**Carton palletizing cell: product brief**

**Who and why**
- Small food and parts packers stack cartons by hand. We sell them a complete robotic palletizing cell from our catalogue, ready to anchor and connect.

**What it must do**
- Take cartons of 400 x 400 x 320 mm, up to 12 kg, from the customer's line, whose rollers stand 715 mm above the floor.
- Serve two pallets of 1,000 x 1,000 x 150 mm, so that one can be changed while the other fills.
- Stack five layers, with cartons right up to the pallet's edges.
- Carry 20 kg at the tool mounting, gripper included.
- Place 8 cartons a minute.
- Turn any side of a carton outward, and tilt it by 15° to show its label to a fixed reader.
- After a stop, hold the load and keep the carton.

**Limits**
- Floor space with pallets and infeed, without the site's fence: 3.0 m along the line, 3.2 m across.
- The largest undivided piece passes a doorway 1.5 m wide.
- At most 850 kg without pallets, for a small forklift.
- The infeed withstands a sideways push of 300 N at roller height.
- Dry packing hall, 5 to 35 °C, carton dust.

**Must fit**
- Supply: 400 V three-phase, 16 A; compressed air at 0.6 MPa.
- Tool mounting: ISO 9409-1-63-4-M6, for customers' own grippers.
- The site's fence or scanner, with its own stop and reset buttons.

**Volume and cost**
- 200 cells a year.
- Build cost up to $28,000, for a catalogue price near $50,000.

**Our shop**
- A general machine builder's works with plastics, sheet metal, foundry, machining, welding, painting and electronics, and the usual outside forgers, extruders, toolmakers, heat treaters and drive suppliers.

# The design

## What the farthest carton asks

The hardest place is the outer corner of the fifth layer. The stack is 150 + 5 x 320 = 1,750 mm high. With a pallet on each side of the robot, the corner carton's centre lies 1,256 mm from the swivel axis. A gripper about 470 mm deep below the wrist centre, and 100 mm of lift, put the wrist at about 2,320 mm.

Eight cartons a minute leave 7.5 s each. I limit the path to 5 m/s² and the loaded tool to 20° from plumb, which covers the 15° tilt.

## Why a six-axis arm

A gantry would need rails above 2 m across both pallets, squared up on every site. A four-axis palletizer with parallel links keeps its tool plumb and is simpler, but it can't tilt a carton. A six-axis serial arm does both jobs from one foot.

The links are 800 mm from shoulder to elbow, and 935 mm from elbow to wrist with a 100 mm rise. From the shoulder they reach 800 + √(935² + 100²) = 1,740 mm. The corner carton needs √(1,156² + 987²) = 1,520 mm.

## Pallets beside a raised shoulder

Two pallets in a row along one side would put the corner carton's centre √(800² + 1,211²) = 1,451 mm from the swivel axis. That uses 1,673 of the 1,740 mm of reach, and whoever changes one pallet stands beside the other. So they lie left and right, on the floor in the corners of a T-shaped platform, with the infeed ahead. Standing apart, they leave the platform narrow enough for the doorway.

With the arm on the platform itself, the shoulder would be 390 mm high and the top corner over 2.2 m away. A pedestal lifts the arm's foot to 1,040 mm and the shoulder to 1,330 mm. The electrics go into a console behind it, inside the same 432 mm width.

The platform is 1,550 x 1,350 mm, of 90 x 90 x 6 tube under a 10 mm deck. The pedestal has four 100 x 100 x 8 legs. Both are sawn, laser-cut and welded S235. The top plate is milled after welding, so that the arm stands on a flat face.

## Swivel, shoulder and elbow

Gripper and carton, 20 kg together, act about 0.56 m from the wrist centre. At full stretch with the tool held level:

- **Shoulder (J2):** 20 x 9.81 x (1.74 + 0.56) = 451 N m, and an estimated 520 N m from the links: 970 N m. The reducer is rated at 1,100; the motor gives 9.5 x 145 = 1,378.
- **Elbow (J3):** 294 N m from the load and about 135 from the links: 430 N m. The reducer is rated at 500; the motor gives 4.8 x 131 = 629.
- **Swivel (J1):** about 157 kg m² (estimate, with the tool plumb as at work) x 5 / 1.84 = 427 N m. The reducer is rated at 490; the motor gives 9.5 x 120 = 1,140.

These joints get cycloidal reducers with their own main bearings. J2 and J3 have their motors on the axis. A motor on J1's axis would block the cables' way, so it stands beside it and drives a hollow reducer through an 80:28 gear pair. A tube of 50 mm bore runs through the middle.

## A slim wrist

The load held level asks 20 x 9.81 x 0.56 = 110 N m of J4 or J5. Both have strain-wave reducers of 80:1, rated at 112 N m. At work, 20° of tilt and 5 m/s² on a level path ask 11.2 x (9.81 x sin 20° + 5 x cos 20°) = 90 N m.

J4 is hollow for the lines, and its motor sits under the axis inside the elbow. An extra ball bearing in the elbow's nose shares the forearm's tilting moment. J5's motor lies across the root of the fork and drives by toothed belt, which keeps it out from between the cheeks. A second housed motor for J6 would widen the fork, so a frameless one sits inside the wrist body. Turning a 12 kg carton by 180° in 1 s asks 0.32 kg m² x 12.6 rad/s² = 4 N m there, and about 1 more for the gripper; the reducer is rated at 31.

## Stops that are cheaper than castings

J1 to J3 have hard stops 2° past the controller's range. On J1, a steel nose bends the finger of a replaceable S355 block. At 197°/s and full stretch the arm brings ½ x 157 x 3.44² = 930 J; I estimate that the finger absorbs this within 18°. That is with the tool plumb: held level, the load adds 20 x (2.40² - 1.84²) = 47 kg m², which makes 1,210 J, and a runaway motor pushes on. The finger must still be sized for both. J2 and J3 have steel arcs that meet renewable dogs.

## Castings inside, bent sheet outside

Die-casting tools for the four aluminium links, at perhaps $60,000 each, would add 4 x 60,000 / 200 = $1,200 to each cell of the first year. That is too much within $28,000, and milling hollow links from solid wastes most of the block. Sand casting needs only patterns and cores. It asks for 1.5° of draft and 3 mm of stock or more on most machined faces.

The base is grey iron and the turret ductile iron, since their weight loads neither shoulder nor elbow. Lower arm, elbow, forearm and fork are A356, heat-treated outside to T6. The lower arm has 12 mm walls: even the full J2 peak of 2,750 N m at its slimmest section gives about 35 MPa. A notch factor of 3 at the lifting pin's holes makes that 105, against a yield of about 165 for sand-cast A356-T6.

Cabinet skins are 2 mm DC01, laser-cut and bent. Raw edges would cut hands, so all sheet, the infeed's too, is deburred and rounded at its edges before bending. Wrist body and J4 gear case are machined from 6061, because most of their faces are bearing or reducer seats. The gears are hobbed and case-hardened. The two arm caps are printed nylon; the cheek covers, one shape used twice, are moulded.

## Holding a carton by its top

A foam pad with 60 cells of 19 mm holds 60 x 284 mm² x 0.05 MPa = 850 N at half a bar. A 12 kg carton at 5 m/s² upward pulls 178 N. Each cell has a 1 mm restrictor, so one open cell doesn't empty the rest. The ejector sits on the tool, which keeps the vacuum path short.

The rotary union stays on the wrist and reaches 80 mm below the flange with its hose fitting, where a customer's gripper without a 35 mm bore would strike it. A hollow adapter, turned from 6061 and 130 mm long, slides over the union and repeats the flange's pattern below it; hose and cable leave through two windows. It comes bolted to the deck, with the four screws that later hold it on the wrist. It weighs 0.6 kg. The wrist bears 20 x 0.56 = 11.2 kg m, so 20 kg on the adapter may hang (11.2 - 0.6 x 0.19) / 20 - 0.261 = 0.29 m below its face, against 0.43 m below the bare flange.

## The infeed

Rollers stand at 69 mm pitch, so at least five carry a carton. One 24 V motor roller drives the other twelve by round belts, so no gearmotor hangs below the bed. The stand is separate and has levelling feet.

## Lines through the joints

The arm's cables and hose start at a connector in the pedestal and twist over 780 mm, up through the J1 tube to a clamp on the turret: 170° / 0.78 m = 218° a metre. The cables of J1 and J2 end there. The trunk cable and the hose loop behind the shoulder, run inside the lower arm, and unplug again at the elbow; the wrist's lines unplug at the fork. Around J5 these lie in a spiral that winds like a clock spring.

## Stopping

A stop brakes the arm on its path. After 0.6 s the brakes set and the drives lose torque; the vacuum stays on. The ejector's vacuum valve stays open without current, since a closed one would drop the carton when the mains fail; the carton then hangs as long as the site's air lasts. With the cell switched off, the ejector blows until the air is shut at the regulator. If the air fails, the carton may fall. A check valve keeps the vacuum, but since the pad leaks, this gains only seconds, in which the arm must set the carton down. How it does so in time, and what holds the carton if the air runs out after the mains, are to be worked out. The brakes hold 16 x 145 = 2,320 N m at J2, 8 x 131 = 1,048 at J3, and 2 x 80 = 160 at J4 and J5.

## Building and servicing

Platform and pedestal are welded and painted first, then panel and console go on. The arm is built separately, hoisted on, bolted from the side and plugged in below. The front cover then closes the cabinet, the gripper goes on, and the adapter is bolted to the deck. The infeed is placed and anchored on site. Most grease plugs are reached from outside; belt slots and wrist plugs lie under the fork's two covers.

## Check against the brief

- **Cartons, line height, two pallets, five layers:** met; 1,520 of 1,740 mm of reach is used.
- **Changing one pallet while the other fills:** missed; an open guard stops the arm, since no safety-rated limit keeps it to one side. The arm needs one, with safe position sensing, and each pallet its own guarded bay, which must also shut towards the arm, as turret and elbow swing within reach; stopping distance and cost are to be worked out.
- **20 kg:** met at work, within the 20° tilt limit. Held level, the load's 110 N m and about 2 from the wrist itself take J4 and J5 to their rated 112, with no margin. Reducer ratings are to be confirmed with the supplier.
- **8 a minute:** to be tested. A quarter swing takes about 1.5 s, which leaves 4.5 s for lifting, lowering and gripping.
- **Turn and 15° tilt:** met; ±455° and 20°.
- **Hold after a stop:** missed if the air fails, at once or some time after the mains, as the carton may drop. The static holding torques are met; stopping with a carton, and losing air or mains with one, are to be tested.
- **Floor space:** met; 2.70 x 2.82 m.
- **Doorway:** met; 1.35 m.
- **Mass:** met by estimate; 740 kg.
- **300 N push:** met in the stand's braces. Pushed at the infeed's end by the robot, one frame takes 300 x 752 / 564 = 400 N, and each brace end 200 x 0.715 = 143 N m, about 40 MPa against 235 for plain structural steel. The rails' 3 mm flanges and the levelling feet are to be worked out; floor anchors to be tested.
- **Hall, heat and dust:** to be tested; the cabinet has a filter fan and seals.
- **Supply:** not shown yet. 6 kW is about 9 A, or 12 of the 16 A at the power factor of 0.7 usual for drives, but the 6 kW must be derived from the work cycle. For the air, the pressure left at the ejector after the 8 and 6 mm hoses is to be calculated.
- **Site's safety devices:** a socket on the console's side leads them to the safety relay; the circuits for stop and reset, and their performance level, aren't shown and have to be laid out.
- **Tool mounting:** met; grippers without a 35 mm bore go on the adapter, where 20 kg may hang up to 0.29 m below its face.
- **Cost:** not costed; parts and hours must be summed against the $28,000 before release. Sand castings, bent sheet, printed caps and catalogue drives serve it.

Weak spots, which stay open:

- A runaway at full speed may shear the J2 and J3 dogs. Until a crash test, no fence may rely on them. Both stops need a part that yields like J1's finger, sized for the arm's energy; it may cost some range.
- J1's bearing carries an estimated 1,600 of 1,764 N m, and J4's reducer bearing 220 of 258. J1's margin is too thin for an estimate: its load needs a full sum from the final masses, and a larger reducer if that comes out higher.
- The J5 bearings, and the J5 brake when it sets at speed, need a test.
- The lower arm has thick corners beside its upper window; the first castings should be sectioned there.
- There are many kinds of screw.

Not yet in the model that follows:

- Holding up its release: the one-sided limit and pallet bays, the circuits for the site's stop and reset, the yielding stops, J1's finger included, and the carton's hold without air.

design.py (build123d, millimetres) builds the pieces and their assembly, and ends with product, the parts list, where each made piece names the folder of its shop programs. Part 1 of 6:

FILE: design.py
"""Carton palletizing cell: a six-axis arm on its control cabinet, platform, two pallets and a roller conveyor."""

import math
from bisect import bisect
from collections import namedtuple
from functools import cache
from itertools import accumulate

from build123d import *


X, Y, Z, ORIGIN = Vector(1, 0, 0), Vector(0, 1, 0), Vector(0, 0, 1), Vector(0, 0, 0)
CUT = Mode.SUBTRACT
FIT, LEAD, DRAFT, STOCK = 0.04, 0.5, 1.5, 3  # play of a pilot, lead-in chamfer, draft and machining stock of castings
PITCH = {3: 0.5, 4: 0.7, 5: 0.8, 6: 1, 8: 1.25, 10: 1.5, 12: 1.75}
TAP_DRILL = {3: 2.5, 4: 3.3, 5: 4.2, 6: 5, 8: 6.8, 10: 8.5, 12: 10.2}
CLEARANCE = {3: 3.4, 4: 4.5, 5: 5.5, 6: 6.6, 8: 9, 10: 11, 12: 13.5}
CAP_HEAD = {3: (5.5, 2.5), 4: (7, 3), 5: (8.5, 4), 6: (10, 5), 8: (13, 6), 10: (16, 8), 12: (18, 10)}  # ISO 4762: head, key
BUTTON_HEAD = {4: (7.6, 2.2, 2.5), 5: (9.5, 2.75, 3), 6: (10.5, 3.3, 4), 10: (17.5, 5.5, 6)}  # ISO 7380: head, height, key
SUNK_HEAD = 9  # ISO 10642 M4
DRILL_POINT, JIG_DRILL_POINT = 140, 118
TOOLING_HOLE = 8.5  # a casting is screwed to its fixture through these
MASTER_HOLE, MASTER_DEPTH = 4, 5  # one on each side of every joint; a two-pin gauge enters both at the joint's zero

MOUNT_Z, SHOULDER_X, SHOULDER_Z = 1040, 100, 290
LOWER_ARM, ELBOW_RISE, FOREARM, WRIST = 800, 100, 935, 131
SWIVEL, ARM_ANGLE, FOREARM_DIP = -1, 67, 43
# The controller's ranges, each against the link before; zero is the lower arm upright, the forearm square to it and the wrist straight
# J3 folds as far as the arm's shape allows: its lower stop holds the fork just off the shoulder, at every roll of J4
RANGES = {"J1": (-170, 170), "J2": (-105, 140), "J3": (-79, 205), "J4": (-200, 200), "J5": (-135, 135), "J6": (-455, 455)}
OVERRUN = 2  # the hard stops of J1 to J3 stand so many degrees beyond them
MOST_TILT = 20  # of the loaded tool from plumb, at full acceleration

# ---- platform, of square tube under a deck plate
TUBE, TUBE_WALL, DECK = 90, 6, 10
DECK_Z = TUBE + DECK
PLATFORM_REAR, PLATFORM_FRONT, HEAD_REAR, STEM_HALF, HEAD_HALF = -810, 740, 470, 405, 675
VENT_HOLE = 6.6  # lets the hot air out of a tube that is welded shut
MAINS_HOLE, MAINS_GLAND, AIR_GLAND, GLAND_PITCH = Vector(-640, -60, DECK_Z), 25, 16, 1.5
REGULATOR_AT, REGULATOR_FOOT, REGULATOR_BODY, REGULATOR_PORT_Z = Vector(0, 270, DECK_Z), (70, 30, 3), 40, 135  # outside the cabinet, on its far side
AIR_HOLES = [REGULATOR_AT + Vector(x, y, 0) for x, y in ((-72, -8), (72, -8), (60, 26))]  # supply, air to the arm, the pressure switch's lead
FIELD_HOLE, DECK_HOLE, ANCHOR_HOLE, ANCHOR_INSET = Vector(0, 0, DECK_Z), 40, 16, 45
ANCHOR_WAY, DECK_PLUG = 30, 34  # drill and socket reach each anchor from above, under a flush plug
ADAPTER_AT, ADAPTER_WAY = Vector(605, 495, DECK_Z), 41  # the tool adapter waits here upside down, with its pilot in a hole
PALLET_EYE_X, SENSOR_THREAD, SENSOR_LENGTH, SENSOR_NUT = 0, 18, 40, (24, 4)
PALLET_PAD, PALLET_PAD_HOLE = (70, 60, 6), 36  # one for each of a pallet's inner feet; the middle one guards the sensor

# ---- pedestal
LEG, LEG_WALL, LEG_AT = 100, 8, 140
BRACE, BRACE_WALL, BRACE_LEVELS = 60, 4, (400, 720)
GUSSET_FOOT, GUSSET_HIGH, GUSSET_THICK = 70, 200, 10
TOP_PLATE, TOP_SKIM, TOP_PLATE_HOLE = 24.5, 0.5, 110
ROOF_LEDGE, ROOF_SEAL, ROOF_SEAL_GAP = 20, (18, 3), 2  # the top plate runs on under the console, with a foam strip on it
POST_THICK, SEAM_POST, FRONT_POST = 8, 70, 30
CONNECTOR_PLATE, CONNECTOR_WINDOW = (130, 300, 4), (36, 112)  # on the lower braces, so that the arm's harness hangs free above it
CONNECTOR_FLANGE, CONNECTOR_TAIL = (76, 140, 5), 14
BASE_SOCKETS = {"J1": (Vector(0, 44), 23), "J2": (Vector(0, -44), 23), "trunk": (ORIGIN, 32), "air": (Vector(-24, 24), 14)}  # place and diameter

# ---- cabinet
SKIN, SEAM_GAP = 2, 2
CABINET_REAR, CABINET_SEAM, CABINET_FRONT, CABINET_HALF, BEVEL = -783, -273, 232, 216, 30
DESK_Z, DESK_LAP, CONSOLE_FOOT = 802, 25, 40
DESK_TOP_X = CABINET_REAR + MOUNT_Z - DESK_Z
SCREW_LEVELS, SEAM_SCREW, FRONT_SCREW_X = (170, 571, 972), 16, 185
DOOR_X, DOOR_Z, DOOR_GAP, DOOR_OPENS = (-690, -335), (170, 765), 2, 112
DOOR_SEAL_FOOT, DOOR_SEAL_SQUEEZE, CLEAT = (8, 1.2), 0.3, (22, 9, 2)  # a cleat: flange, neck, the flange's thickness
HINGE_LEAF, HINGE_PIN, HINGE_INSET = (20, 12, 25), 6, 14
DOOR_STOP, DOOR_LAP, LOCK_INSET, LOCK_BARREL, LOCK_LENGTH, LOCK_CAM, CAM_PLAY = (30, 540), 10, 40, 22, 14, (45, 19, 4), 0.4
VENT, VENT_CUTOUT = (145, 160, 14), 125
UPPER_VENT, LOWER_VENT = Vector(-430, -CABINET_HALF, 883), Vector(-510, -CABINET_HALF, 365)
BUTTON_X, BUTTON_Y, BUTTON_HOLE, ISOLATOR_Z = -445, 124, 22.5, 538
SCREEN, SCREEN_CUTOUT, SCREEN_UP = (190, 250), (150, 210), 225
BACK_PLATE_X, BACK_PLATE_TOP, BACK_PLATE_THICK, BACK_PLATE_FOOT = (-738, -250), 790, 4, 40
PANEL_Y = CABINET_HALF - SKIN - POST_THICK - BACK_PLATE_THICK
SIDE_SOCKET_X, SIDE_SOCKET_Z, SIDE_SOCKET_TAIL = {"release": -500, "pendant": -420, "guard": -340}, 830, 12  # on the console's far side
RELEASE_BOX, RELEASE_BOX_X, PENDANT, PENDANT_X, HANDSET_Z = (80, 200, 50), -620, (170, 260, 50), -460, 620  # both hang under their sockets
GUARD_HOLE = Vector(SIDE_SOCKET_X["guard"], 300, DECK_Z)

# ---- electrics on the back plate: width, depth and height; x of the middle
DRIVE_Z, UPPER_RAIL_Z, LOWER_RAIL_Z, FILTER_Z = 525, 715, 335, 200
LARGE_DRIVE, MIDDLE_DRIVE, SMALL_DRIVE = (80, 180, 170), (60, 170, 170), (42, 150, 170)
DRIVE_X = (-365, -455, -535, -596, -648, -700)
DRIVE_SOCKET, DRIVE_SOCKETS = (30, 34), {"mains": -66, "link": -22, "control": 22, "motor": 66}
MAINS_FILTER, FILTER_X, RESISTOR, RESISTOR_X = (150, 70, 60), -640, (165, 30, 60), -345
BUFFER, BUFFER_X = (80, 100, 90), -510
EARTH_BAR, EARTH_BAR_X, STUD, EARTH_LUG = (24, 20, 80), -420, 6, (22, 1)
RAIL_LENGTH, RAIL_X = 256, -606
ON_RAIL = {"Controller": ((70, 120, 110), -686, UPPER_RAIL_Z), "PLC": ((70, 75, 90), -613, UPPER_RAIL_Z), "Safety relay": ((45, 115, 100), -553, UPPER_RAIL_Z),
           "Release battery": ((36, 110, 110), -510, UPPER_RAIL_Z), "Breaker": ((54, 70, 85), -688, LOWER_RAIL_Z), "Contactor": ((45, 90, 80), -632, LOWER_RAIL_Z),
           "Power supply": ((65, 125, 124), -525, LOWER_RAIL_Z)}
CONTACTOR_PITCH = 50
BOARD, BOARD_HOLE, BOARD_HOLES, BOARD_AT, STANDOFF = (130, 80, 2.4), 3.2, (120, 70), (-400, 715), 7
TERMINAL_Y, TERMINAL_PITCH, INLET_X, MONITOR_X, RELEASE_X, BRAKE_X, BRAKE_STEP = 33, 5.08, -51, -12, 23, -32, 15  # the board's terminal blocks, at their first pins

# ---- bought drives
Servo = namedtuple("Servo", "square circle screw pilot shaft reach key end_screw flange stator brake encoder")
LARGE_SERVO = Servo(130, 145, 8, 110, 22, 50, 6, 8, 13, 122, 40, 28)
MIDDLE_SERVO = Servo(100, 115, 8, 95, 19, 40, 6, 6, 10, 96, 34, 23)
SMALL_SERVO = Servo(60, 70, 4, 50, 14, 25, 5, 5, 6, 80, 24, 18)
WRIST_SERVO = SMALL_SERVO._replace(reach=14, end_screw=0)
SERVO_PILOT, SHAFT_COLLAR, PLUG_D, PLUG_HIGH, PLUG_THREAD = 3, 4, 34, 46, 23
WRIST_PLUG, TOOL_PLUG, PLUG_GRIP = (15, 17.5, 34), (8, 10, 30), 8  # thread, outside, length
Cycloid = namedtuple("Cycloid", "flange circle screw case carrier out_circle out_screw flange_at flange_thick length")
HOLLOW_CYCLOID = Cycloid(206, 188, 8, 170, 136, 104, 10, 47, 18, 77)
LARGE_CYCLOID = Cycloid(214, 196, 8, 178, 142, 96, 12, 20, 18, 66)
SMALL_CYCLOID = Cycloid(170, 156, 6, 142, 112, 68, 10, 18, 16, 64)
CASE_SCREWS, CARRIER_SCREWS, CARRIER_PILOT = 12, 8, 4
O_CORD, O_DEPTH, O_WIDTH, CENTRE_SEAL = 2, 1.55, 2.7, 40
MOTOR_WALL, MOTOR_THREAD, GREASE_PLUG, GREASE_THREAD = 21, 14, 10, 14  # the motors' threads end short of the grease
J1_REDUCER, J2_RATIO, J3_RATIO, J4_REDUCER, J5_RATIO, J6_RATIO = 42, 145, 131, 80, 80, 50
BACKLASH = 0.12
# At each hard stop an arc of steel under the reducer's case screws meets a screwed-on part of steel, which yields before any casting and is renewed after a crash
Stop = namedtuple("Stop", "gear middle screws thick nose nose_out")
J1_STOP, J2_STOP, J3_STOP = Stop(HOLLOW_CYCLOID, 180, 2, 15, None, 10), Stop(LARGE_CYCLOID, 285, 3, 15, 16, 7.5), Stop(SMALL_CYCLOID, 60, 2, 12, 12, 7.5)
# J1: the arc's nose bends the finger of a block that lies in a slot under the base's foot; the finger tapers, so that all its length bends
J1_STOP_ARC, J1_BLOCK, J1_BLOCK_EARS, J1_BLOCK_Z, J1_BLOCK_SCREW = 46, (56, 14.5, 15), (96, 6), 15, 38
J1_FINGER, J1_FINGER_TAPER, J1_FINGER_ROOT, J1_EAR_ROOT = (14, 41), (24, 31), 5, 3  # the taper: width at the root, height
J1_BLOCK_SEAT, J1_FINGER_WAY, J1_SLOT_WIDE, J1_BRIDGE = 90, 34, 17, (80, 30)  # the slots' lengths between centres; the cast bridge over them: degrees round the axis, draft
# J2 and J3: the arc's ends meet a dog that lies in a pocket of the lower arm; the drives' peak torques press it there with 100 and 76 MPa
DOG_LONG, DOG_DEEP, DOG_PLAY, DOG_SCREW, DOG_COUNTERBORE, DOG_THREAD = 40, 17.5, 0.1, 5, (9, 8), 12

# ---- base and J1, from the mounting face
FOOT, FOOT_THICK, FOOT_CORNER, FOOT_CIRCLE, FOOT_SPREAD, FOOT_SEAT = 260, 22, 20, 284, 7.5, 20
BASE_D, BASE_BORE, BASE_HIGH, J1_FACE = 236, 212, 88, 25
DOWEL, DOWEL_AT, DOWEL_DEEP, FOOT_STOCK = 8, 112, 14, 5.5
TURRET_Z, TURRET_DECK, SHELF_Z = 90, 162, 180
J1_MODULE, J1_GEAR_TEETH, J1_PINION_TEETH, J1_MOTOR_ANGLE = 2, 80, 28, 143
J1_GEAR_Z, J1_GEAR_WIDE, J1_GEAR_BORE, J1_GEAR_CIRCLE, GEAR_ROOF, PINION_ROOM, PINION_FLOOR = 121, 18, 66, 80, 144, 68, 114
J1_TUBE, J1_TUBE_BORE, J1_TUBE_FLANGE, J1_TUBE_CIRCLE, J1_TUBE_SEAT, J1_TUBE_TOP, J1_SEAL = 55, 50, 77, 68, 9, 168, (55, 70, 8)
J1_DRAIN_AT, J1_DRAIN_WAY, J1_DRAIN_SEAL = Vector(0, 52, J1_FACE), 8, 10  # the old grease leaves through the carrier and the foot
# rows: z, x0, x1, y0, y1, fullness
SKIRT_ROWS = [(84, -121, 121, -121, 121, 2), (110, -126, 130, -126, 126, 2), (145, -130, 150, -124, 126, 2.1), (168, -124, 160, -112, 118, 2.1)]
SHELF_ROWS = [(93, -116, -45, -16, 92, 3), (114, -141, -33, -22, 120, 4.4), (155, -155, -21, -24, 136, 6), (187, -156, -20, -22, 138, 6)]
SHELF_RISER_AT = Vector(-70, 132, 145)  # on the shelf's far side, ground flush
HARNESS_CLAMP, HARNESS_CLAMP_AT, CLAMP_SQUEEZE = (43, 40, 20), Vector(-30, -J1_TUBE_BORE / 2 - 2, 240), 0.8  # outside, bore, width; its screw
CLAMP_WAYS = {"J1": Vector(-3, 11), "J2": Vector(10, 4.5), "trunk": Vector(0, -8.5), "air": Vector(-12.5, 1.5)}

# ---- shoulder: y of the faces along J2
J2_FACE, J2_RIM, J2_RIM_D, J2_FLOOR, J2_SHROUD_Y = -104, -97, 234, -126, 28
J2_MOTOR_Y = J2_FACE + LARGE_CYCLOID.length + 2 + MOTOR_WALL
SHOULDER_R, SHOULDER_SIDE, SHOULDER_FEET, SHOULDER_FOOT_R = 128, -78, ((-8, 160), (78, 166)), 58
J2_RECESS, SIGHT_HOLE, SIGHT_HOLE_AT = 190, 34, (-24, 204)

# ---- lower arm; rows: x, y0, y1, z0, z1, fullness
ARM_ROWS = [(-104, -168, -106, -104, 104, 3.2), (35, -196, -106, -96, 96, 3.8), (140, -208, -110, -78, 78, 4.6), (260, -205, -116, -64, 64, 5),
            (420, -188, -108, -55, 55, 5), (600, -160, -89, -52, 52, 5), (715, -144, -74, -58, 58, 4.4), (875, -130, -72, -75, 75, 3.5)]
ARM_WALL = 12
ARM_LAND_Y = -206  # a flat on the bow, which the casting rests on while its hubs are milled
ARM_ROOM_ROWS = [(95, -192, -134, -54, 54, 3), (180, -196, -124, -59, 59, 4.2), *[(x, y0 + ARM_WALL, y1 - ARM_WALL, z0 + ARM_WALL, z1 - ARM_WALL, 4.4) for x, y0, y1, z0, z1, _ in ARM_ROWS[3:6]], (735, -131, -90, -40, 40, 3)]
J2_HUB, J3_HUB = 230, 180
J2_WINDOW, J3_WINDOW = (0, 72, 128), (745, 800, 98)  # centres of both ends, width
ARM_CABLE_X, GROMMET_HOLE, TRUNK, HOSE, TRUNK_LANE, HOSE_LANE = (200, 600), 44, 16, 8, -5, 9
MOTOR_CABLE, WRIST_CABLE, TOOL_CABLE, WRIST_HOSE = 11, 6, 4, 6
J1_LINES = {"J1": MOTOR_CABLE, "J2": MOTOR_CABLE, "trunk": TRUNK, "air": HOSE}
J2_CLAMP_RING, J3_CLAMP_RING = (118, 74, 6), (84, 52, 4)  # outside, bore, thickness
EYE_HOLES = ((70, -150), (700, -112))
J2_CAP, J3_CAP, J3_CAP_HIGH = 124, 90, 34
J2_CAP_SLEEVE, CAP_SLEEVE = (14, 10.5, 25), (9, 6.4, 25)  # diameter, bore, length

# ---- elbow: y of the faces along J3; rows: x, top and bottom (as -z), y0, y1, fullness
J3_FACE, J3_RIM, J3_FLOOR, J3_SHROUD_Y, J3_SHROUD, ELBOW_D = -62, -55, -82, 56, 148, 184
J3_MOTOR_Y = J3_FACE + SMALL_CYCLOID.length + 2 + MOTOR_WALL
ELBOW_MOUTH, ELBOW_NOSE = 272, 348
ELBOW_ROWS = [(-50, -58, 20, -42, 42, 3), (0, -110, 44, -49, 49, 3.4), (68, -155, 26, -53, 53, 3.8), (125, -162, 2, -66, 66, 4), (220, -161, -2, -68, 68, 4), (278, -161, -2, -68, 68, 4)]
ELBOW_ROOM_ROWS = [(30, -120, -60, -38, 38, 3), (72, -146, -10, -45, 45, 3.6), (128, -155, -7, -58, 58, 3.8), (220, -154, -9, -61, 61, 3.8), (248, -154, -9, -61, 61, 3.8)]
ELBOW_SCREWS, NOSE_DOWELS = [(y, z) for y in (-52, 52) for z in (-70, 39)], [(-54, -46), (54, -46)]  # from the J4 axis
HATCH_AT, HATCH_Y, HATCH, HATCH_OPENING, HATCH_THICK = (185, 92), 70, (116, 96), (84, 64), 3
JUNCTION, TRUNK_SOCKET, J3_SOCKET, AIR_SOCKET = (78, 54, 17), (Vector(20, -6, 0), 32), (Vector(-24, -10, 0), 23), (Vector(-12, 18, 0), 14)  # place and diameter
SOCKET_HIGH, PLUG_START, PLUG_END = 17, 6, 56  # from the hatch's inner face
EQUIPMENT_HOLES = [Vector(x, y, z) for x, z in ((85, 157), (150, 161)) for y in (-16, 16)]  # M6, plugged, for the user's valves
ELBOW_DENT = (Vector(50, -60, 98), Vector(104, -69, 44), 24)  # both ends and the width of the hollow beside the hub

# ---- J4, x from J3
J4_MODULE, J4_GEAR_TEETH, J4_PINION_TEETH = 1.5, 36, 36
J4_DROP = J4_MODULE * (J4_GEAR_TEETH + J4_PINION_TEETH) / 2
J4_MOTOR_X, J4_CASE_X, J4_GEAR_X, J4_GEAR_WIDE, J4_WEB_X, J4_SEAT_X, J4_FLANGE_X, J4_FACE_X, FOREARM_X = 216, 224, 230, 11, 248, 256, 290, 302, 352
J4_BODY, J4_BODY_CIRCLE, J4_FLANGE, J4_FLANGE_CIRCLE, J4_PILOT, J4_INPUT, J4_GEAR_BORE, J4_GEAR_CIRCLE = 85, 74, 110, 96, 60, 47, 32, 40  # a strain wave unit of size 25
J4_CASE_D, J4_GEAR_ROOM, J4_PINION_ROOM, J4_LOBE, J4_PLATE_CIRCLE, J4_SEAL, PLATE_DOWEL = 102, 82, 60, 68, 93, (25, 35, 7), (4, 12)
J4_TUBE_BORE, J4_TUBE_FLANGE, J4_TUBE_CIRCLE = 21, 46, 36
# A ball bearing in the nose shares the forearm's tilting moment, 390 N m at worst: it takes 3.3 kN, and leaves the reducer's own bearing 220 of the 258 N m that it may carry
J4_BEARING, J4_BEARING_X = (90, 115, 13), 334
J4_JOURNAL, J4_BEARING_SEAT = J4_BEARING[0] + 0.02, J4_BEARING[1] + 0.01  # tight on the hub; the outer ring floats, and the reducer locates the forearm
J4_HUB_FLANGE, J4_HUB_SHOULDER, J4_HUB_BORE, J4_HUB_CIRCLE, J4_HUB_SEAT = 20, 96, 50, 74, 16

# ---- forearm and fork; rows: x, y0, y1, z0, z1, fullness
SEAM_X, CHEEK_Y, SLOT_X, SLOT_HALF, HUB_HALF, HUB_D = 745, 68, 816, 51, 36, 118  # the hubs reach 5 past the recess for the J5 reducer's flange
FOREARM_ROWS = [(346, -55, 55, -55, 55, 2), (470, -49, 49, -49, 49, 2.1), (610, -53, 53, -60, 60, 2.6), (751, -60, 60, -84, 84, 4.2)]  # high first, then wide
FOREARM_ROOM_ROWS = [(374, -42, 42, -42, 42, 2), (470, -43, 43, -43, 43, 2.1), (610, -47, 47, -54, 54, 2.6), (722, -52, 52, -73, 73, 3.7)]
FOREARM_MOUTH, SCOOP, SCOOP_Y = (140, 60), (655, 100, 20), (66.5, 83.5)
FORK_ROWS = [(739, -85, 85, -60, 60, 4.2), (770, -88, 88, -60, 60, 4.5), (860, -88, 88, -60, 60, 5), (997, -88, 88, -62, 62, 5)]
FORK_SCREW_X, FORK_SCREWS, FORK_DOWELS = 812, [(y, z) for y in (-27, 27) for z in (-44, 44)], [(0, -46), (0, 46)]
CHEEK_SCREWS = [(x, z) for x in (828, 884) for z in (-44, 44)]
COVER_WALL, COVER_SEAT, COVER_BOSS, COVER_RECESS = 2.5, CHEEK_Y + 2.5, 11.5, 7.8

# ---- J5
J5_MOTOR_X, J5_PLATE, J5_PLATE_SCREWS, J5_WINDOW = 779, (60, 90, 4), (24, 77), 65
J5_FACE, J5_CARRIER, J5_OUT_CIRCLE, J5_BODY, J5_FLANGE, J5_CIRCLE, J5_SEAT_Y, J5_END = 24, 56, 34, 86, 107, 96, 52, 70  # a full-length strain wave unit of size 25
J5_OUT_SCREWS = 10
J5_DOWEL, J5_DOWEL_DEEP, J5_DOWEL_AT = (6, 12), 5, (47, 1, 270)  # clocks the wrist on the reducer, between the two upper screws: circle, count, angle
PULLEY_TEETH, BELT_PITCH, BELT_LENGTH, PULLEY_Y, PULLEY_WIDE, BELT_WIDE = 28, 5, 450, 72, 10.5, 9
J5_SHAFT_X = FOREARM - (BELT_LENGTH - PULLEY_TEETH * BELT_PITCH) / 2  # where the motor stands in its slots when the belt is taut
TRUNNION_Y, TRUNNION_PILOT, TRUNNION_FLANGE, TRUNNION_CIRCLE, TRUNNION_BORE, J5_BEARING = -45, 48, 72, 60, 30, (35, 47, 7)
J5_JOURNAL, J5_BEARING_SEAT = J5_BEARING[0] - 0.02, J5_BEARING[1] - 0.02  # the outer ring turns and is tight; the trunnion slides out of the inner one
J5_FLOAT = 0.6  # between the trunnion's shoulder and the inner ring: the reducer alone locates the wrist along J5
# The wrist's lines leave the trunnion as a cone and lie in a greased spiral under the cover, which winds and unwinds like a clock spring
COIL_ROOM, COIL_FLOOR, COIL_CHANNEL = 104, -56, 74
COIL_START, COIL_RADII, COIL_CONE, COIL_END = -21, (5, 24, 41), 220, 840  # y; radii at the start, the cone's end and the spiral's; degrees
WRIST_CONNECTOR, WRIST_CONNECTOR_AT, CONNECTOR_EAR = (18, 60, 21), Vector(762, -CHEEK_Y, 0), (86, 3)
WRIST_LANE_Y, WRIST_LANES = -64, {"J6": 16, "air": -2, "tool": -17}

# ---- wrist body and J6, z from the wrist centre
HEAD_TOP, HEAD_ROUND, NECK_D, DRUM_D, COLLAR_D, WRIST_HALF, WRIST_FLAT_R, WRIST_END = 40, 25, 90, 99, 88, 34, HUB_D / 2 + 2, -117
WRIST_POCKET, WRIST_POCKET_Y, LEAD_HOLE, LEAD_BLOCK, LEAD_BLOCK_AT = 44, 16, 10, (22, 12, 9), Vector(6, 1, 2)
LEAD_WAYS = ((24.5, -20), (22.5, 8))  # x and upper end: a channel from the stator past brake and encoder, and a hole on from there into the pocket
J6_SEAT_Z, J6_FACE, J6_FLANGE, J6_CIRCLE, J6_BODY, J6_CARRIER, J6_OUT_CIRCLE, J6_OUT_THREAD = -103, -121, 80, 72, 63, 52, 27, 7
Ring = namedtuple("Ring", "outside low high hub seat")  # a fixed ring, the hub that turns in it, and the hub's seat on the shaft
J6_STATOR, J6_BRAKE, J6_ENCODER, J6_WAVE = Ring(60, -82, -60, 38, 24), Ring(54, -59, -45, 34, 23), Ring(48, -44, -37, 33, 22), Ring(J6_BODY, -104.5, -90, J6_CARRIER, 22)
J6_BEARING, J6_BEARINGS_Z, J6_FLAT, HUB_PRESS = (20, 32, 7), (-36, -112), 10.3, 0.03
J6_RING_CIRCLE, J6_RING_COUNTERBORE, J6_RING_THREAD = 41, (5.8, 3.5), 8
J6_SEAL, J6_SEAL_PLATE, J6_PLATE_RING = (28, 37, 4), (-89.9, -83), 59.5  # the plate parts the reducer's grease from motor, brake and encoder
J6_JOURNAL, J6_BEARING_SEAT = J6_BEARING[0] + 0.01, J6_BEARING[1] + 0.03  # the upper bearing is tight on the shaft and floats in the body; the reducer's own locates the shaft
J6_SHAFT_BORE, J6_COLLAR_D, J6_TUBE, J6_TUBE_SEAT, J6_TUBE_THREAD = 15, J6_SEAL[0], (14, 11), (-28, -23), (12, 10)
FLANGE_D, FLANGE_THICK, FLANGE_CIRCLE, FLANGE_PILOT, FLANGE_DOWEL = 80, 12, 63, 40, 6  # ISO 9409-1-63-4-M6

# ---- vacuum tool, z from the flange
STEM_FLANGE, STEM_FLANGE_THICK, STEM, STEM_WALL, STEM_END, STEM_FOOT = 86, 18, 45, 4, -244, (130, 90, 12)
ADAPTER, ADAPTER_WINDOW = (130, 14, 48), (20, 42)  # for grippers without a bore: length, lower flange's thickness, neck
MANIFOLD, MANIFOLD_X, CHAMBER, CHAMBER_RIM, CHAMBER_ROOF = (260, 140, 32), -20, (335, 220, 30), 18, 5
SUCTION_PLATE, PAD = 4, 20  # the pad stands 14 thick on the carton
# Each cell of the pad has a restrictor, which passes 7 l/min if it lies open: with two rows open, 0.5 bar holds 690 N, and with half of the cells open 200 N
SUCTION_GRID, SUCTION_PITCH, SUCTION_HOLE, PAD_HOLE, KEY_HOLE = (10, 6), 30, 1, 19, 6
UNION_TOP, UNION_END, UNION_SHAFT, UNION_SHANK_TOP, UNION_SCREW, UNION_SCREW_Z = -4, -66, 20, 14, 5, -9  # rotary union and slip ring; they stay on the wrist
UNION_AIR, UNION_SOCKET, PUSH_IN = Vector(0, 7, UNION_END), Vector(0, -8, UNION_END), (14, 14)
RIM_SCREW_INSET, CORD_INSET, CORD, CORD_GROOVE, PORT_SEAL, LEDGE_X, LEDGE_ROOF = 7, 13, 3, (4, 2.3), 18, 122, 15
EJECTOR, EJECTOR_X, VACUUM_PORT, TOOL_CORNER = (48, 70, 66), 138, 16, 4
MANIFOLD_Z = STEM_END - STEM_FOOT[2]
CHAMBER_Z = MANIFOLD_Z - MANIFOLD[2]
SUCTION_Z = CHAMBER_Z - CHAMBER[2]

# ---- conveyor, carton and pallets
CONVEYOR_X, CONVEYOR_Y, CONVEYOR_HALF = (962, 1872), -20, 215
RAIL_Z, RAIL_FLANGE, RAIL_THICK, GUIDE_TOP, GUIDE_END = (618, 708), 38, 3, 800, 1842
ROLLER_D, ROLLER_TOP, ROLLER_PITCH, ROLLERS, FIRST_ROLLER, AXLE = 50, 715, 69, 13, 1003, 11
GROOVE_Y, GROOVE_D, ROUND_BELT = (180, 196), 38, 4
STAND_X, STAND_TUBE, STAND_WALL, STAND_BRACE_Z, STAND_FOOT_Z, STAND_CAP = (1150, 1714), 40, 2, 220, 60, 12
STAND_Y = CONVEYOR_HALF + STAND_TUBE / 2 - 2
EYE_X, EYE_Z, EYE_SETBACK, EYE_BOSS = 1080, 755, 1, (30, 30, 8)
STOP_STUD, FOOT_ANCHOR, FOOT_ANCHOR_AT = 16, 9, 35
CARTON = (400, 400, 320)
PALLET, PALLET_HIGH, PALLET_DECK, PALLET_FOOT, PALLET_X = 1000, 150, 55, 140, -33
PALLET_Y, PALLET_STEP = STEM_HALF + PALLET_PAD[2] + PALLET / 2, (PALLET - PALLET_FOOT) / 2


# ---------------------------------------------------------------- features

def facing(point, way):
    """The plane through a point that looks along way."""
    return Plane(point, x_dir=Y if abs(way.X) > 0.9 else X - way * way.X, z_dir=way)


def ring(centre, way, d, count, start=0):
    """Points on a bolt circle."""
    return [facing(centre, way).from_local_coords(Vector(d / 2, 0, 0).rotate(Axis.Z, start + 360 * k / count)) for k in range(count)]


def corners(centre, way, a, b):
    return [facing(centre, way).from_local_coords((i * a / 2, j * b / 2)) for i in (-1, 1) for j in (-1, 1)]


def moved(points, by):
    return [p + by for p in points]


def spun(outline):
    """A solid of revolution about Z through (diameter, z); a third number is the radius of the arc that ends there."""
    with BuildPart() as solid:
        with BuildSketch(Plane.XZ):
            with BuildLine():
                for a, b in zip(outline, [*outline[1:], outline[0]]):
                    if len(b) > 2:
                        RadiusArc((a[0] / 2, a[1]), (b[0] / 2, b[1]), b[2])
                    else:
                        Line((a[0] / 2, a[1]), (b[0] / 2, b[1]))
            make_face()
        revolve(axis=Axis.Z)
    return solid.part


def turned(outline, points=(ORIGIN,), way=Z, mode=Mode.ADD):
    solid = spun(outline)
    add([facing(p, way) * solid for p in points], mode=mode)


def drum(d, start, end, points=(ORIGIN,), way=Z, bore=0, mode=Mode.ADD):
    turned([(bore, start), (d, start), (d, end), (bore, end)], points, way, mode)


def holes(points, way, d, depth):
    """Plain holes from mouths that look along way."""
    drum(d, -depth, 0, points, way, mode=CUT)


def seat(points, way, d, depth):
    """A bore with a lead-in."""
    turned([(0, 0), (d + 2 * LEAD, 0), (d, -LEAD), (d, -depth), (0, -depth)], points, way, CUT)


def tip(d, point=DRILL_POINT):
    return d / 2 / math.tan(math.radians(point / 2))


def tapped(points, way, size, depth):
    """Blind threads, drilled three pitches deeper."""
    d, end = TAP_DRILL[size], depth + 3 * PITCH[size]
    turned([(0, 0), (size, 0), (size, -depth), (d, -depth), (d, -end), (0, -end - tip(d))], points, way, CUT)


def reamed(points, way, d, depth):
    """Blind dowel holes; the drill goes 1 deeper."""
    drill = d - 0.2
    turned([(0, 0), (d, 0), (d, -depth), (drill, -depth), (drill, -depth - 1), (0, -depth - 1 - tip(drill))], points, way, CUT)


def countersunk(points, way, depth):
    """Holes for ISO 10642 M4."""
    turned([(0, 0), (SUNK_HEAD, 0), (CLEARANCE[4], (CLEARANCE[4] - SUNK_HEAD) / 2), (CLEARANCE[4], -depth), (0, -depth)], points, way, CUT)


def master_holes(*places):
    """Mastering holes; a place is a mouth and the way that it looks."""
    for mouth, way in places:
        turned([(0, 3), (MASTER_HOLE, 3), (MASTER_HOLE, -MASTER_DEPTH), (0, -MASTER_DEPTH - tip(MASTER_HOLE, JIG_DRILL_POINT))], [mouth], way, CUT)


def pad(centre, way, size, thick, corner=0, taper=0, mode=Mode.ADD):
    """A rectangle on a face, drawn along way."""
    with BuildSketch(facing(centre, way)) as outline:
        RectangleRounded(*size[:2], corner) if corner else Rectangle(*size[:2])
    extrude(outline.sketch, thick, dir=way, taper=taper, mode=mode)


def prism(plane, points, thick, mode=Mode.ADD):
    with BuildSketch(plane) as outline:
        Polygon(*points, align=None)
    extrude(outline.sketch, thick, dir=plane.z_dir, mode=mode)


def trim(point, way):
    """Faces off all that lies beyond a plane."""
    pad(point, way, (900, 900), 300, mode=CUT)


def roof(point, way, pull, reach=200):
    """Takes off what lies beyond two faces that lean back from the parting by the draft."""
    plane, fall = Plane(point, x_dir=pull, z_dir=pull.cross(way)).offset(-reach), reach * math.tan(math.radians(DRAFT))
    prism(plane, [(-reach, -fall), (0, 0), (reach, -fall), (reach, 60), (-reach, 60)], 2 * reach, CUT)


def scoop(start, end, wide):
    """A shallow hollow, cut by a spindle that lies between two points above the skin."""
    span = (end - start).length
    turned([(0, 0), (wide, 15), (wide, span - 15), (0, span)], [start], (end - start).normalized(), CUT)


def oval(start, end, width, plane):
    """A sketch of a slot between two centres on the plane's x axis."""
    with BuildSketch(plane) as outline:
        with Locations(((start + end) / 2, 0)):
            SlotCenterToCenter(end - start, width)
    return outline.sketch


def bow(plane, radius, span, width):
    """A sketch of a slot that runs so many degrees round the plane's origin, with its middle on the x axis."""
    with BuildSketch(plane) as outline:
        SlotArc(Edge.make_three_point_arc(*[(X * radius).rotate(Axis.Z, k * span / 2) for k in (-1, 0, 1)]), width)
    return outline.sketch


def pear(plane, *discs):
    """A sketch of the hull round discs (x, y, radius), given counter-clockwise."""
    spans = []
    for (x0, y0, r0), (x1, y1, r1) in zip(discs, [*discs[1:], discs[0]]):
        turn = math.atan2(y1 - y0, x1 - x0) - math.acos((r0 - r1) / math.hypot(x1 - x0, y1 - y0))
        spans.append((turn, Vector(x0 + r0 * math.cos(turn), y0 + r0 * math.sin(turn)), Vector(x1 + r1 * math.cos(turn), y1 + r1 * math.sin(turn))))
    with BuildSketch(plane) as outline:
        with BuildLine():
            for (_, a, b), (_, c, _) in zip(spans, [*spans[1:], spans[0]]):
                Line(a, b)
                TangentArc(b, c, tangent=b - a)
        make_face()
    return outline.sketch


def strip(plane, points, thick, length):
    """Sheet bent along a line of corners, lying to the left of it, with an inside radius of one thickness."""
    line = [Vector(p) for p in points]
    ways = [(b - a).normalized() for a, b in zip(line, line[1:])]
    normals = [Z.cross(w) for w in (ways[0], *ways, ways[-1])]
    other = [p + (m + n) * (thick / (1 + m.dot(n))) for p, m, n in zip(line, normals, normals[1:])]
    with BuildSketch() as outline:
        Polygon(*line, *other[::-1], align=None)
        for k in range(1, len(line) - 1):
            left = ways[k - 1].cross(ways[k]).Z > 0
            for corner, radius in ((other[k], thick * (1 if left else 2)), (line[k], thick * (2 if left else 1))):
                fillet(outline.vertices().sort_by_distance(corner)[0], radius)
    extrude(plane * outline.sketch, length, dir=plane.z_dir)


def bevel_flange(start, end, out, up, length, stretch):
    """A flange bent 45 degrees toward up from an edge of a panel's outer face; stretch mitres its two ends."""
    along, way, normal = (end - start).normalized(), (out + up).normalized(), (up - out).normalized()
    centre = start + up * 2 * SKIN
    edge = Face(Wire.make_polygon([start, end, end + up * SKIN, start + up * SKIN]))
    revolve(edge, Axis(centre, out.cross(up)), 45)
    root = centre - normal * 2 * SKIN
    flat = [root, root + (end - start), root + (end - start) + way * length + along * stretch[1], root + way * length - along * stretch[0]]
    extrude(Face(Wire.make_polygon(flat)), SKIN, dir=normal)


def square_tube(size, wall, length):
    """Stock tube along Z, from z = 0."""
    with BuildSketch() as outline:
        RectangleRounded(size, size, 2 * wall)
        RectangleRounded(size - 2 * wall, size - 2 * wall, wall, mode=CUT)
    extrude(outline.sketch, length)


def cut_teeth(module, teeth, start, end):
    """Involute gaps of 20 degrees about Z; a tooth stands on +X."""
    pitch = module * teeth / 2
    base, root, beyond = pitch * math.cos(math.radians(20)), pitch - 1.25 * module, pitch + 1.1 * module
    roll = lambda r: math.tan(math.acos(min(base / r, 1))) - math.acos(min(base / r, 1))
    half = lambda r: math.degrees((math.pi * module / 2 + BACKLASH) / (2 * pitch) + roll(r) - roll(pitch))
    flank = [Vector(r, 0).rotate(Axis.Z, half(r)) for r in (root + (beyond - root) * k / 5 for k in range(6))]
    back = [Vector(p.X, -p.Y) for p in flank]
    with BuildSketch() as gap:
        with BuildLine():
            Spline(flank)
            Line(flank[-1], back[-1])
            Spline(back)
            Line(back[0], flank[0])
        make_face()
    extrude([Pos(0, 0, start) * gap.face().rotate(Axis.Z, 360 * (k + 0.5) / teeth) for k in range(teeth)], end - start, dir=Z, mode=CUT)


# ---------------------------------------------------------------- lofted bodies

def section(x, y0, y1, z0, z1, n, mid, slope):
    """The outline across X at x: y0 to y1 wide at height mid, z0 to z1 high. n: 2 an ellipse, 6 nearly square. Both halves lean in from mid by slope, the draft."""
    y, half, edges = (y0 + y1) / 2, (y1 - y0) / 2, []
    for high in (z1 - mid, z0 - mid):
        lean = min(slope * abs(high), 0.6 * half)
        turns = [k * math.pi / 400 for k in range(401)]
        rise = [abs(math.sin(t)) ** (2 / n) if 0 < k < 400 else 0 for k, t in enumerate(turns)]
        fine = [Vector(x, y + (half - lean * r) * math.copysign(abs(math.cos(t)) ** (2 / n), math.cos(t)), mid + high * r) for t, r in zip(turns, rise)]
        run = [0, *accumulate((b - a).length for a, b in zip(fine, fine[1:]))]
        spots = [(bisect(run, s := run[-1] * k / 12) - 1, s) for k in range(1, 12)]
        points = [fine[0], *(fine[i] + (fine[i + 1] - fine[i]) * ((s - run[i]) / (run[i + 1] - run[i])) for i, s in spots), fine[-1]]
        ways = [Vector(0, -lean, way * high).normalized() * (run[-1] / 12) for way in (1, -1)]
        edges.append(Edge.make_spline(points, ways, parameters=list(range(13)), scale=False))
    return Wire(edges)


def rounded(row, depth, how):
    """Rows that close an end over depth: a "dome", a barrel about "y", or "flat" with an edge of that radius."""
    x, y0, y1, z0, z1, n, mid = row
    y, out = (y0 + y1) / 2, []
    for f in (0.12, 0.2, 0.3, 0.4, 0.5, 0.6, 0.7, 0.8, 0.87, 0.93, 0.97, 0.99, 1):
        fy, fz = {"dome": (f, f), "y": (1, f), "flat": (1, 1)}[how]
        edge = abs(depth) * (1 - f) * (how == "flat")
        out.append((x + depth * (1 - math.sqrt(1 - f * f)), y + (y0 - y) * fy + edge, y + (y1 - y) * fy - edge, mid + (z0 - mid) * fz + edge, mid + (z1 - mid) * fz - edge, n, mid))
    return out


def even(rows):
    """Rows at even steps, on curves that pass through the given ones and never overshoot them."""
    steps = [math.hypot(b[0] - a[0], max(abs(v - u) for u, v in zip(a[1:5], b[1:5]))) for a, b in zip(rows, rows[1:])]
    rates = [[(v - u) / h for u, v in zip(a, b)] for a, b, h in zip(rows, rows[1:], steps)]
    slopes = [rates[0], *([2 * p * q / (p + q) if p * q > 0 else 0 for p, q in zip(a, b)] for a, b in zip(rates, rates[1:])), rates[-1]]
    out, count = [], min(max(round(sum(steps) / 15), 16), 40)
    for i in range(count):
        s, k = i * sum(steps) / (count - 1), 0
        while k < len(steps) - 1 and s > steps[k]:
            s, k = s - steps[k], k + 1
        t, h = s / steps[k], steps[k]
        out.append([(1 + 2 * t) * (1 - t) ** 2 * a + t * (1 - t) ** 2 * h * p + t * t * (3 - 2 * t) * b + t * t * (t - 1) * h * q for a, b, p, q in zip(rows[k], rows[k + 1], slopes[k], slopes[k + 1])])
    return out


def body(rows, start=None, end=None, draft=DRAFT, at=Plane.XY):
    """A smooth solid along X through rows (x, y0, y1, z0, z1, n), parted at z = 0. start, end: (depth, how) rounds that end."""
    rows = [(*r, 0) for r in rows]
    if start:
        rows = rounded(rows[0], *start) + rows[1:]
    if end:
        rows = rows[:-1] + rounded(rows[-1], -end[0], end[1])[::-1]
    rows = even(rows)
    near = [(rows[max(k - 1, 0)], rows[min(k + 1, len(rows) - 1)]) for k in range(len(rows))]
    steep = [min(math.hypot(1, max(abs(b[1] - a[1]), abs(b[2] - a[2])) / (b[0] - a[0])), 4) for a, b in near]
    return Solid.make_loft([at * section(*r, math.tan(math.radians(draft)) * s) for r, s in zip(rows, steep)])


# ---------------------------------------------------------------- platform and pedestal

LONG_TUBE, CROSS_TUBE, WING_TUBE = PLATFORM_FRONT - TUBE - PLATFORM_REAR, 2 * (STEM_HALF - TUBE), HEAD_HALF - STEM_HALF - TUBE
LEG_LENGTH, BRACE_LENGTH = MOUNT_Z - TOP_PLATE - DECK_Z, 2 * LEG_AT - LEG
FIELD_CABLE_HOLE, PALLET_EYES = 16, [(Vector(0, 0, PALLET_EYE_X - PLATFORM_REAR) + way * TUBE / 2, way) for way in (X, -X)]
CONDUIT_BORE, CONDUIT_LENGTH, CONDUIT_WAY = 13.4, 660, 18
FOOT_BOLTS = [p for side in (-1, 1) for p in ring(ORIGIN, Z, FOOT_CIRCLE, 4, 45 + side * FOOT_SPREAD)]
FOOT_DOWELS = [Vector(s * DOWEL_AT, s * DOWEL_AT, 0) for s in (-1, 1)]
TOP_SCREWS = [Vector(x, y, MOUNT_Z + TOP_SKIM) for x in (-215, 0, 180) for y in (-172, 172)]
EARTH_SCREW = Vector(EARTH_BAR_X, 100, DECK_Z)
DOOR_EARTH, CONSOLE_EARTH, COVER_EARTH = Vector(-640, -CABINET_HALF, 230), Vector(-400, -CABINET_HALF, 135), Vector(CABINET_FRONT, 0, 135)  # flush heads, painted over
LONG_TUBE_ANCHORS, FRONT_TUBE_ANCHORS = [Z * ANCHOR_INSET], [Z * ANCHOR_INSET, Z * (2 * HEAD_HALF - ANCHOR_INSET)]
ANCHORS = [Vector(x, s * y, DECK_Z) for x, y in ((PLATFORM_REAR + ANCHOR_INSET, STEM_HALF - TUBE / 2), (PLATFORM_FRONT - TUBE / 2, HEAD_HALF - ANCHOR_INSET)) for s in (-1, 1)]
REGULATOR_SCREWS = [REGULATOR_AT + X * s * (REGULATOR_FOOT[0] / 2 - 8) for s in (-1, 1)]
CONSOLE_SCREWS = [Vector(CABINET_REAR + 25, y, DECK_Z) for y in (-120, 120)]
PANEL_FOOT_SCREWS = [Vector(x, PANEL_Y - 22, DECK_Z) for x in (-720, -560, -450)]
PANEL_POST_SCREWS = [Vector(CABINET_SEAM, PANEL_Y, z) for z in (420, 740)]
SIDE_SCREWS = {x: [Vector(x, -CABINET_HALF, z) for z in SCREW_LEVELS] for x in (CABINET_SEAM - SEAM_SCREW, CABINET_SEAM + SEAM_SCREW, FRONT_SCREW_X)}


def anchor_holes(points, up):
    holes(moved(points, up * TUBE / 2), up, ANCHOR_WAY, TUBE_WALL)
    holes(moved(points, up * -TUBE / 2), -up, ANCHOR_HOLE, TUBE_WALL)


def make_long_tube():
    """Both sides are tapped for the pallet's sensor, so that one piece serves left and right."""
    with BuildPart() as tube:
        square_tube(TUBE, TUBE_WALL, LONG_TUBE)
        for mouth, way in PALLET_EYES:
            holes([mouth], way, SENSOR_THREAD, TUBE_WALL)
        anchor_holes(LONG_TUBE_ANCHORS, Y)
    return tube.part


def make_front_tube():
    with BuildPart() as tube:
        square_tube(TUBE, TUBE_WALL, 2 * HEAD_HALF)
        holes([Vector(0, TUBE / 2, HEAD_HALF)], Y, FIELD_CABLE_HOLE, TUBE)
        anchor_holes(FRONT_TUBE_ANCHORS, X)
    return tube.part


def make_pallet_pad():
    with BuildPart() as plate:
        pad(ORIGIN, Z, PALLET_PAD, PALLET_PAD[2], 6)
        holes([ORIGIN], -Z, PALLET_PAD_HOLE, PALLET_PAD[2])
    return plate.part

def make_deck_plug():
    with BuildPart() as plug:
        turned([(0, 0), (DECK_PLUG + 0.8, 0), (DECK_PLUG + 0.8, 1 - DECK), (DECK_PLUG - 1, -DECK), (DECK_PLUG - 8, -DECK), (DECK_PLUG - 8, -4), (0, -4)])
    return plug.part


def make_gland(thread, cable_d):
    """A cable gland whose hexagon bears on z = 0."""
    flats = thread + 5
    with BuildPart() as gland:
        add(make_nut(thread, flats, 5))
        turned([(cable_d, -9), (thread, -9), (thread, 5), (flats - 1, 8), (flats - 1, 22), (thread - 3, 28), (cable_d, 28)])
    return gland.part


def make_cross_tube():
    with BuildPart() as tube:
        square_tube(TUBE, TUBE_WALL, CROSS_TUBE)
        holes([Vector(0, TUBE / 2, CROSS_TUBE / 2)], Y, CONDUIT_WAY, TUBE)
    return tube.part


def make_wing_tube():
    with BuildPart() as tube:
        square_tube(TUBE, TUBE_WALL, WING_TUBE)
        holes([Vector(TUBE / 2, 0, WING_TUBE / 2)], X, VENT_HOLE, TUBE_WALL)
    return tube.part


def make_deck():
    half = [(PLATFORM_REAR, STEM_HALF), (HEAD_REAR, STEM_HALF), (HEAD_REAR, HEAD_HALF), (PLATFORM_FRONT, HEAD_HALF)]
    with BuildPart() as deck:
        prism(Plane.XY.offset(TUBE), [(x, -y) for x, y in half] + half[::-1], DECK)
        for mouths, d in (([MAINS_HOLE], MAINS_GLAND), ([*AIR_HOLES, GUARD_HOLE], AIR_GLAND), ([FIELD_HOLE], DECK_HOLE), (ANCHORS, DECK_PLUG), ([ADAPTER_AT], ADAPTER_WAY)):
            holes(mouths, Z, d, DECK)
        holes([*CONSOLE_SCREWS, *PANEL_FOOT_SCREWS, *REGULATOR_SCREWS, EARTH_SCREW, *ring(ADAPTER_AT, Z, FLANGE_CIRCLE, 4, 45)], Z, 6, DECK)
    return deck.part


def make_pedestal_leg():
    with BuildPart() as leg:
        square_tube(LEG, LEG_WALL, LEG_LENGTH)
        holes([Vector(LEG / 2, 0, LEG_LENGTH / 2)], X, VENT_HOLE, LEG_WALL)
    return leg.part


def make_pedestal_brace():
    with BuildPart() as brace:
        square_tube(BRACE, BRACE_WALL, BRACE_LENGTH)
        holes([Vector(BRACE / 2, 0, BRACE_LENGTH / 2)], X, VENT_HOLE, BRACE_WALL)
    return brace.part


def make_gusset():
    nose = 12
    with BuildPart() as gusset:
        prism(Plane.XY, [(nose, 0), (GUSSET_FOOT, 0), (GUSSET_FOOT, nose), (nose, GUSSET_HIGH), (0, GUSSET_HIGH), (0, nose)], GUSSET_THICK)
    return gusset.part


def cabinet_plan(inset, ledge=0):
    """The pedestal's outline from the seam, or from a ledge behind it, forward."""
    half, front, bevel = CABINET_HALF - inset, CABINET_FRONT - inset, BEVEL - inset * (2 - math.sqrt(2))
    side = [(CABINET_SEAM + SEAM_GAP / 2 - ledge, half), (front - bevel, half), (front, half - bevel)]
    return [(x, -y) for x, y in side] + side[::-1]


def foot_pad():
    """The milled place for the arm's foot."""
    with BuildSketch(Plane.XY.offset(MOUNT_Z)) as outline:
        RectangleRounded(FOOT + 6, FOOT + 6, FOOT_CORNER + 3)
    return outline.sketch


ROOF_SEAL_AT = Vector(CABINET_SEAM + SEAM_GAP / 2 - ROOF_SEAL[0] / 2, 0, MOUNT_Z - ROOF_SEAL_GAP)


def roof_step():
    """The floor of the milled step on the ledge; it runs out at three sides."""
    with BuildSketch(facing(ROOF_SEAL_AT - X * ROOF_SEAL[0] / 2, Z)) as outline:
        RectangleRounded(2 * ROOF_SEAL[0], 2 * CABINET_HALF + 24, 11)
    return outline.sketch


def make_roof_seal():
    with BuildPart() as seal:
        pad(ORIGIN, Z, (ROOF_SEAL[0], 2 * (CABINET_HALF - SKIN)), ROOF_SEAL[1])
    return seal.part


def make_top_plate():
    top = Vector(0, 0, MOUNT_Z)
    with BuildPart() as plate:
        prism(Plane.XY.offset(MOUNT_Z - TOP_PLATE), cabinet_plan(SKIN + 1, ROOF_LEDGE), TOP_PLATE + TOP_SKIM)
        extrude(roof_step(), ROOF_SEAL_GAP + TOP_SKIM, mode=CUT)
        extrude(foot_pad(), TOP_SKIM, mode=CUT)
        holes([top], Z, TOP_PLATE_HOLE, TOP_PLATE)
        holes(moved(FOOT_BOLTS, top), Z, 12, TOP_PLATE)
        reamed(moved(FOOT_DOWELS, top), Z, DOWEL, DOWEL_DEEP)
        holes(TOP_SCREWS, Z, 5, TOP_PLATE + TOP_SKIM)
    return plate.part


FRONT_POST_HOLES = [Vector(0, z, POST_THICK) for z in SCREW_LEVELS]
SEAM_POST_HOLES = [p + X * s * SEAM_SCREW for s in (-1, 1) for p in FRONT_POST_HOLES] + [Vector(0, p.Z, POST_THICK) for p in PANEL_POST_SCREWS]


def post(width, screws):
    """A flat bar behind the covers, from z = 0 to its thickness; y is the height above the floor."""
    pad(Vector(0, DECK_Z + LEG_LENGTH / 2, 0), Z, (width, LEG_LENGTH), POST_THICK)
    holes(screws, Z, 6, POST_THICK)


def make_seam_post():
    with BuildPart() as bar:
        post(SEAM_POST, SEAM_POST_HOLES)
    return bar.part


def make_front_post():
    with BuildPart() as bar:
        post(FRONT_POST, FRONT_POST_HOLES)
    return bar.part


CONNECTOR_FIXING = corners(ORIGIN, Z, CONNECTOR_FLANGE[0] - 12, CONNECTOR_FLANGE[1] - 16)


def make_connector_plate():
    thick = CONNECTOR_PLATE[2]
    with BuildPart() as plate:
        pad(ORIGIN, -Z, CONNECTOR_PLATE, thick, 8)
        pad(ORIGIN, -Z, CONNECTOR_WINDOW, thick, 3, mode=CUT)
        holes(CONNECTOR_FIXING, Z, 4, thick)
    return plate.part


# ---------------------------------------------------------------- cabinet

DESK_UP, DESK_OUT = (X + Z).normalized(), (Z - X).normalized()
SCREEN_AT = Vector(CABINET_REAR, 0, DESK_Z) + DESK_UP * SCREEN_UP
SCREEN_STUDS = corners(ORIGIN, Z, SCREEN_CUTOUT[0] + 22, SCREEN_CUTOUT[1] + 22)
ISOLATOR_AT = Vector(CABINET_REAR, 0, ISOLATOR_Z)
BUTTONS = [Vector(BUTTON_X, s * BUTTON_Y, MOUNT_Z + SKIN) for s in (-1, 1)]
DOOR_MIDDLE, DOOR_SIZE = Vector(sum(DOOR_X) / 2, -CABINET_HALF, sum(DOOR_Z) / 2), (DOOR_X[1] - DOOR_X[0], DOOR_Z[1] - DOOR_Z[0])
HINGE_AT = Vector(DOOR_X[0] + HINGE_INSET, -CABINET_HALF + SKIN + HINGE_LEAF[1] / 2, 0)
LOCK_AT = Vector(DOOR_X[1] - LOCK_INSET, -CABINET_HALF, DOOR_MIDDLE.Z)
DOOR_STOP_AT = Vector(DOOR_X[1] - DOOR_LAP + DOOR_STOP[0] / 2, -CABINET_HALF + SKIN, DOOR_MIDDLE.Z)
CLEAT_HIGH = SKIN + 0.3 + CLEAT[2]
SIDE_SOCKETS = {name: Vector(x, CABINET_HALF, SIDE_SOCKET_Z) for name, x in SIDE_SOCKET_X.items()}


def make_front_cover():
    with BuildPart() as cover:
        strip(Plane.XY.offset(DECK_Z), cabinet_plan(0), SKIN, MOUNT_Z - DECK_Z)
        holes(SIDE_SCREWS[CABINET_SEAM + SEAM_SCREW] + SIDE_SCREWS[FRONT_SCREW_X], -Y, CLEARANCE[6], 2 * CABINET_HALF)
        holes([COVER_EARTH], X, STUD, SKIN)
    return cover.part


def make_top_cover():
    with BuildPart() as cover:
        prism(Plane.XY.offset(MOUNT_Z + TOP_SKIM), cabinet_plan(0), SKIN)
        extrude(foot_pad(), TOP_SKIM + SKIN, mode=CUT)
        holes(TOP_SCREWS, -Z, CLEARANCE[5], SKIN)
    return cover.part


def console_side():
    """The side toward -y, with its two bevels."""
    setback = BEVEL + 2 * SKIN * math.tan(math.radians(22.5))
    knee = Vector(CABINET_REAR + setback, -CABINET_HALF, DESK_Z - setback * math.tan(math.radians(22.5)))
    foot, top, seam = Vector(knee.X, knee.Y, DECK_Z), knee + (X + Z) * (MOUNT_Z - knee.Z), CABINET_SEAM - SEAM_GAP / 2
    length, relief = BEVEL * math.sqrt(2) - SKIN, 1
    mitre = length * math.sin(math.radians(45)) * math.tan(math.radians(22.5))
    prism(Plane.XZ.offset(CABINET_HALF), [(foot.X, DECK_Z), (seam, DECK_Z), (seam, MOUNT_Z), (top.X, MOUNT_Z), (knee.X, knee.Z)], -SKIN)
    bevel_flange(foot, knee - Z * relief, -X, Y, length, (0, mitre))
    bevel_flange(knee + DESK_UP * relief, top - DESK_UP * 3 * relief, DESK_OUT, Y, length, (mitre, -length * math.sin(math.radians(45))))
    holes(SIDE_SCREWS[CABINET_SEAM - SEAM_SCREW], -Y, CLEARANCE[6], SKIN)


def make_door_side():
    with BuildPart() as side:
        console_side()
        pad(DOOR_MIDDLE, Y, DOOR_SIZE, SKIN, 4, mode=CUT)
        pad(UPPER_VENT, Y, (VENT_CUTOUT, VENT_CUTOUT), SKIN, mode=CUT)
        holes([CONSOLE_EARTH], -Y, STUD, SKIN)
    return side.part


def make_plain_side():
    with BuildPart() as side:
        console_side()
        mirror(about=Plane.XZ, mode=Mode.REPLACE)
        holes(SIDE_SOCKETS.values(), Y, BUTTON_HOLE, SKIN)
    return side.part


def make_console_back():
    half = CABINET_HALF - BEVEL - SKIN * (2 - math.sqrt(2))
    line = [(DESK_TOP_X + DESK_LAP, MOUNT_Z), (DESK_TOP_X, MOUNT_Z), (CABINET_REAR, DESK_Z), (CABINET_REAR, DECK_Z), (CABINET_REAR + CONSOLE_FOOT, DECK_Z)]
    with BuildPart() as back:
        strip(Plane.XZ.offset(-half), line, SKIN, 2 * half)
        pad(SCREEN_AT, -DESK_OUT, SCREEN_CUTOUT, SKIN, 3, mode=CUT)
        holes([facing(SCREEN_AT, DESK_OUT).from_local_coords(p) for p in SCREEN_STUDS], DESK_OUT, CLEARANCE[4], SKIN)
        holes([ISOLATOR_AT], -X, BUTTON_HOLE, SKIN)
        for p in CONSOLE_SCREWS:  # the foot slides in under two cleats
            extrude(oval(0, CONSOLE_FOOT, CLEAT[1] + 2, facing(p, Z)), SKIN, mode=CUT)
    return back.part


def make_cleat():
    flange, neck, thick = CLEAT
    with BuildPart() as cleat:
        drum(neck, 0, CLEAT_HIGH, bore=6.4)
        drum(flange, CLEAT_HIGH - thick, CLEAT_HIGH, bore=6.4)
    return cleat.part


def make_console_top():
    half = [(DESK_TOP_X + 1, CABINET_HALF - BEVEL), (DESK_TOP_X + 1 + round(BEVEL * math.sqrt(2)), CABINET_HALF), (CABINET_SEAM - SEAM_GAP / 2, CABINET_HALF)]
    with BuildPart() as top:
        prism(Plane.XY.offset(MOUNT_Z), [(x, -y) for x, y in half] + half[::-1], SKIN)
        holes(BUTTONS, Z, BUTTON_HOLE, SKIN)
    return top.part


def make_door():
    with BuildPart() as door:
        pad(DOOR_MIDDLE, Y, [size - 2 * DOOR_GAP for size in DOOR_SIZE], SKIN, 3)
        pad(LOWER_VENT, Y, (VENT_CUTOUT, VENT_CUTOUT), SKIN, mode=CUT)
        holes([LOCK_AT], -Y, BUTTON_HOLE, SKIN)
        holes([DOOR_EARTH], -Y, STUD, SKIN)
    return door.part
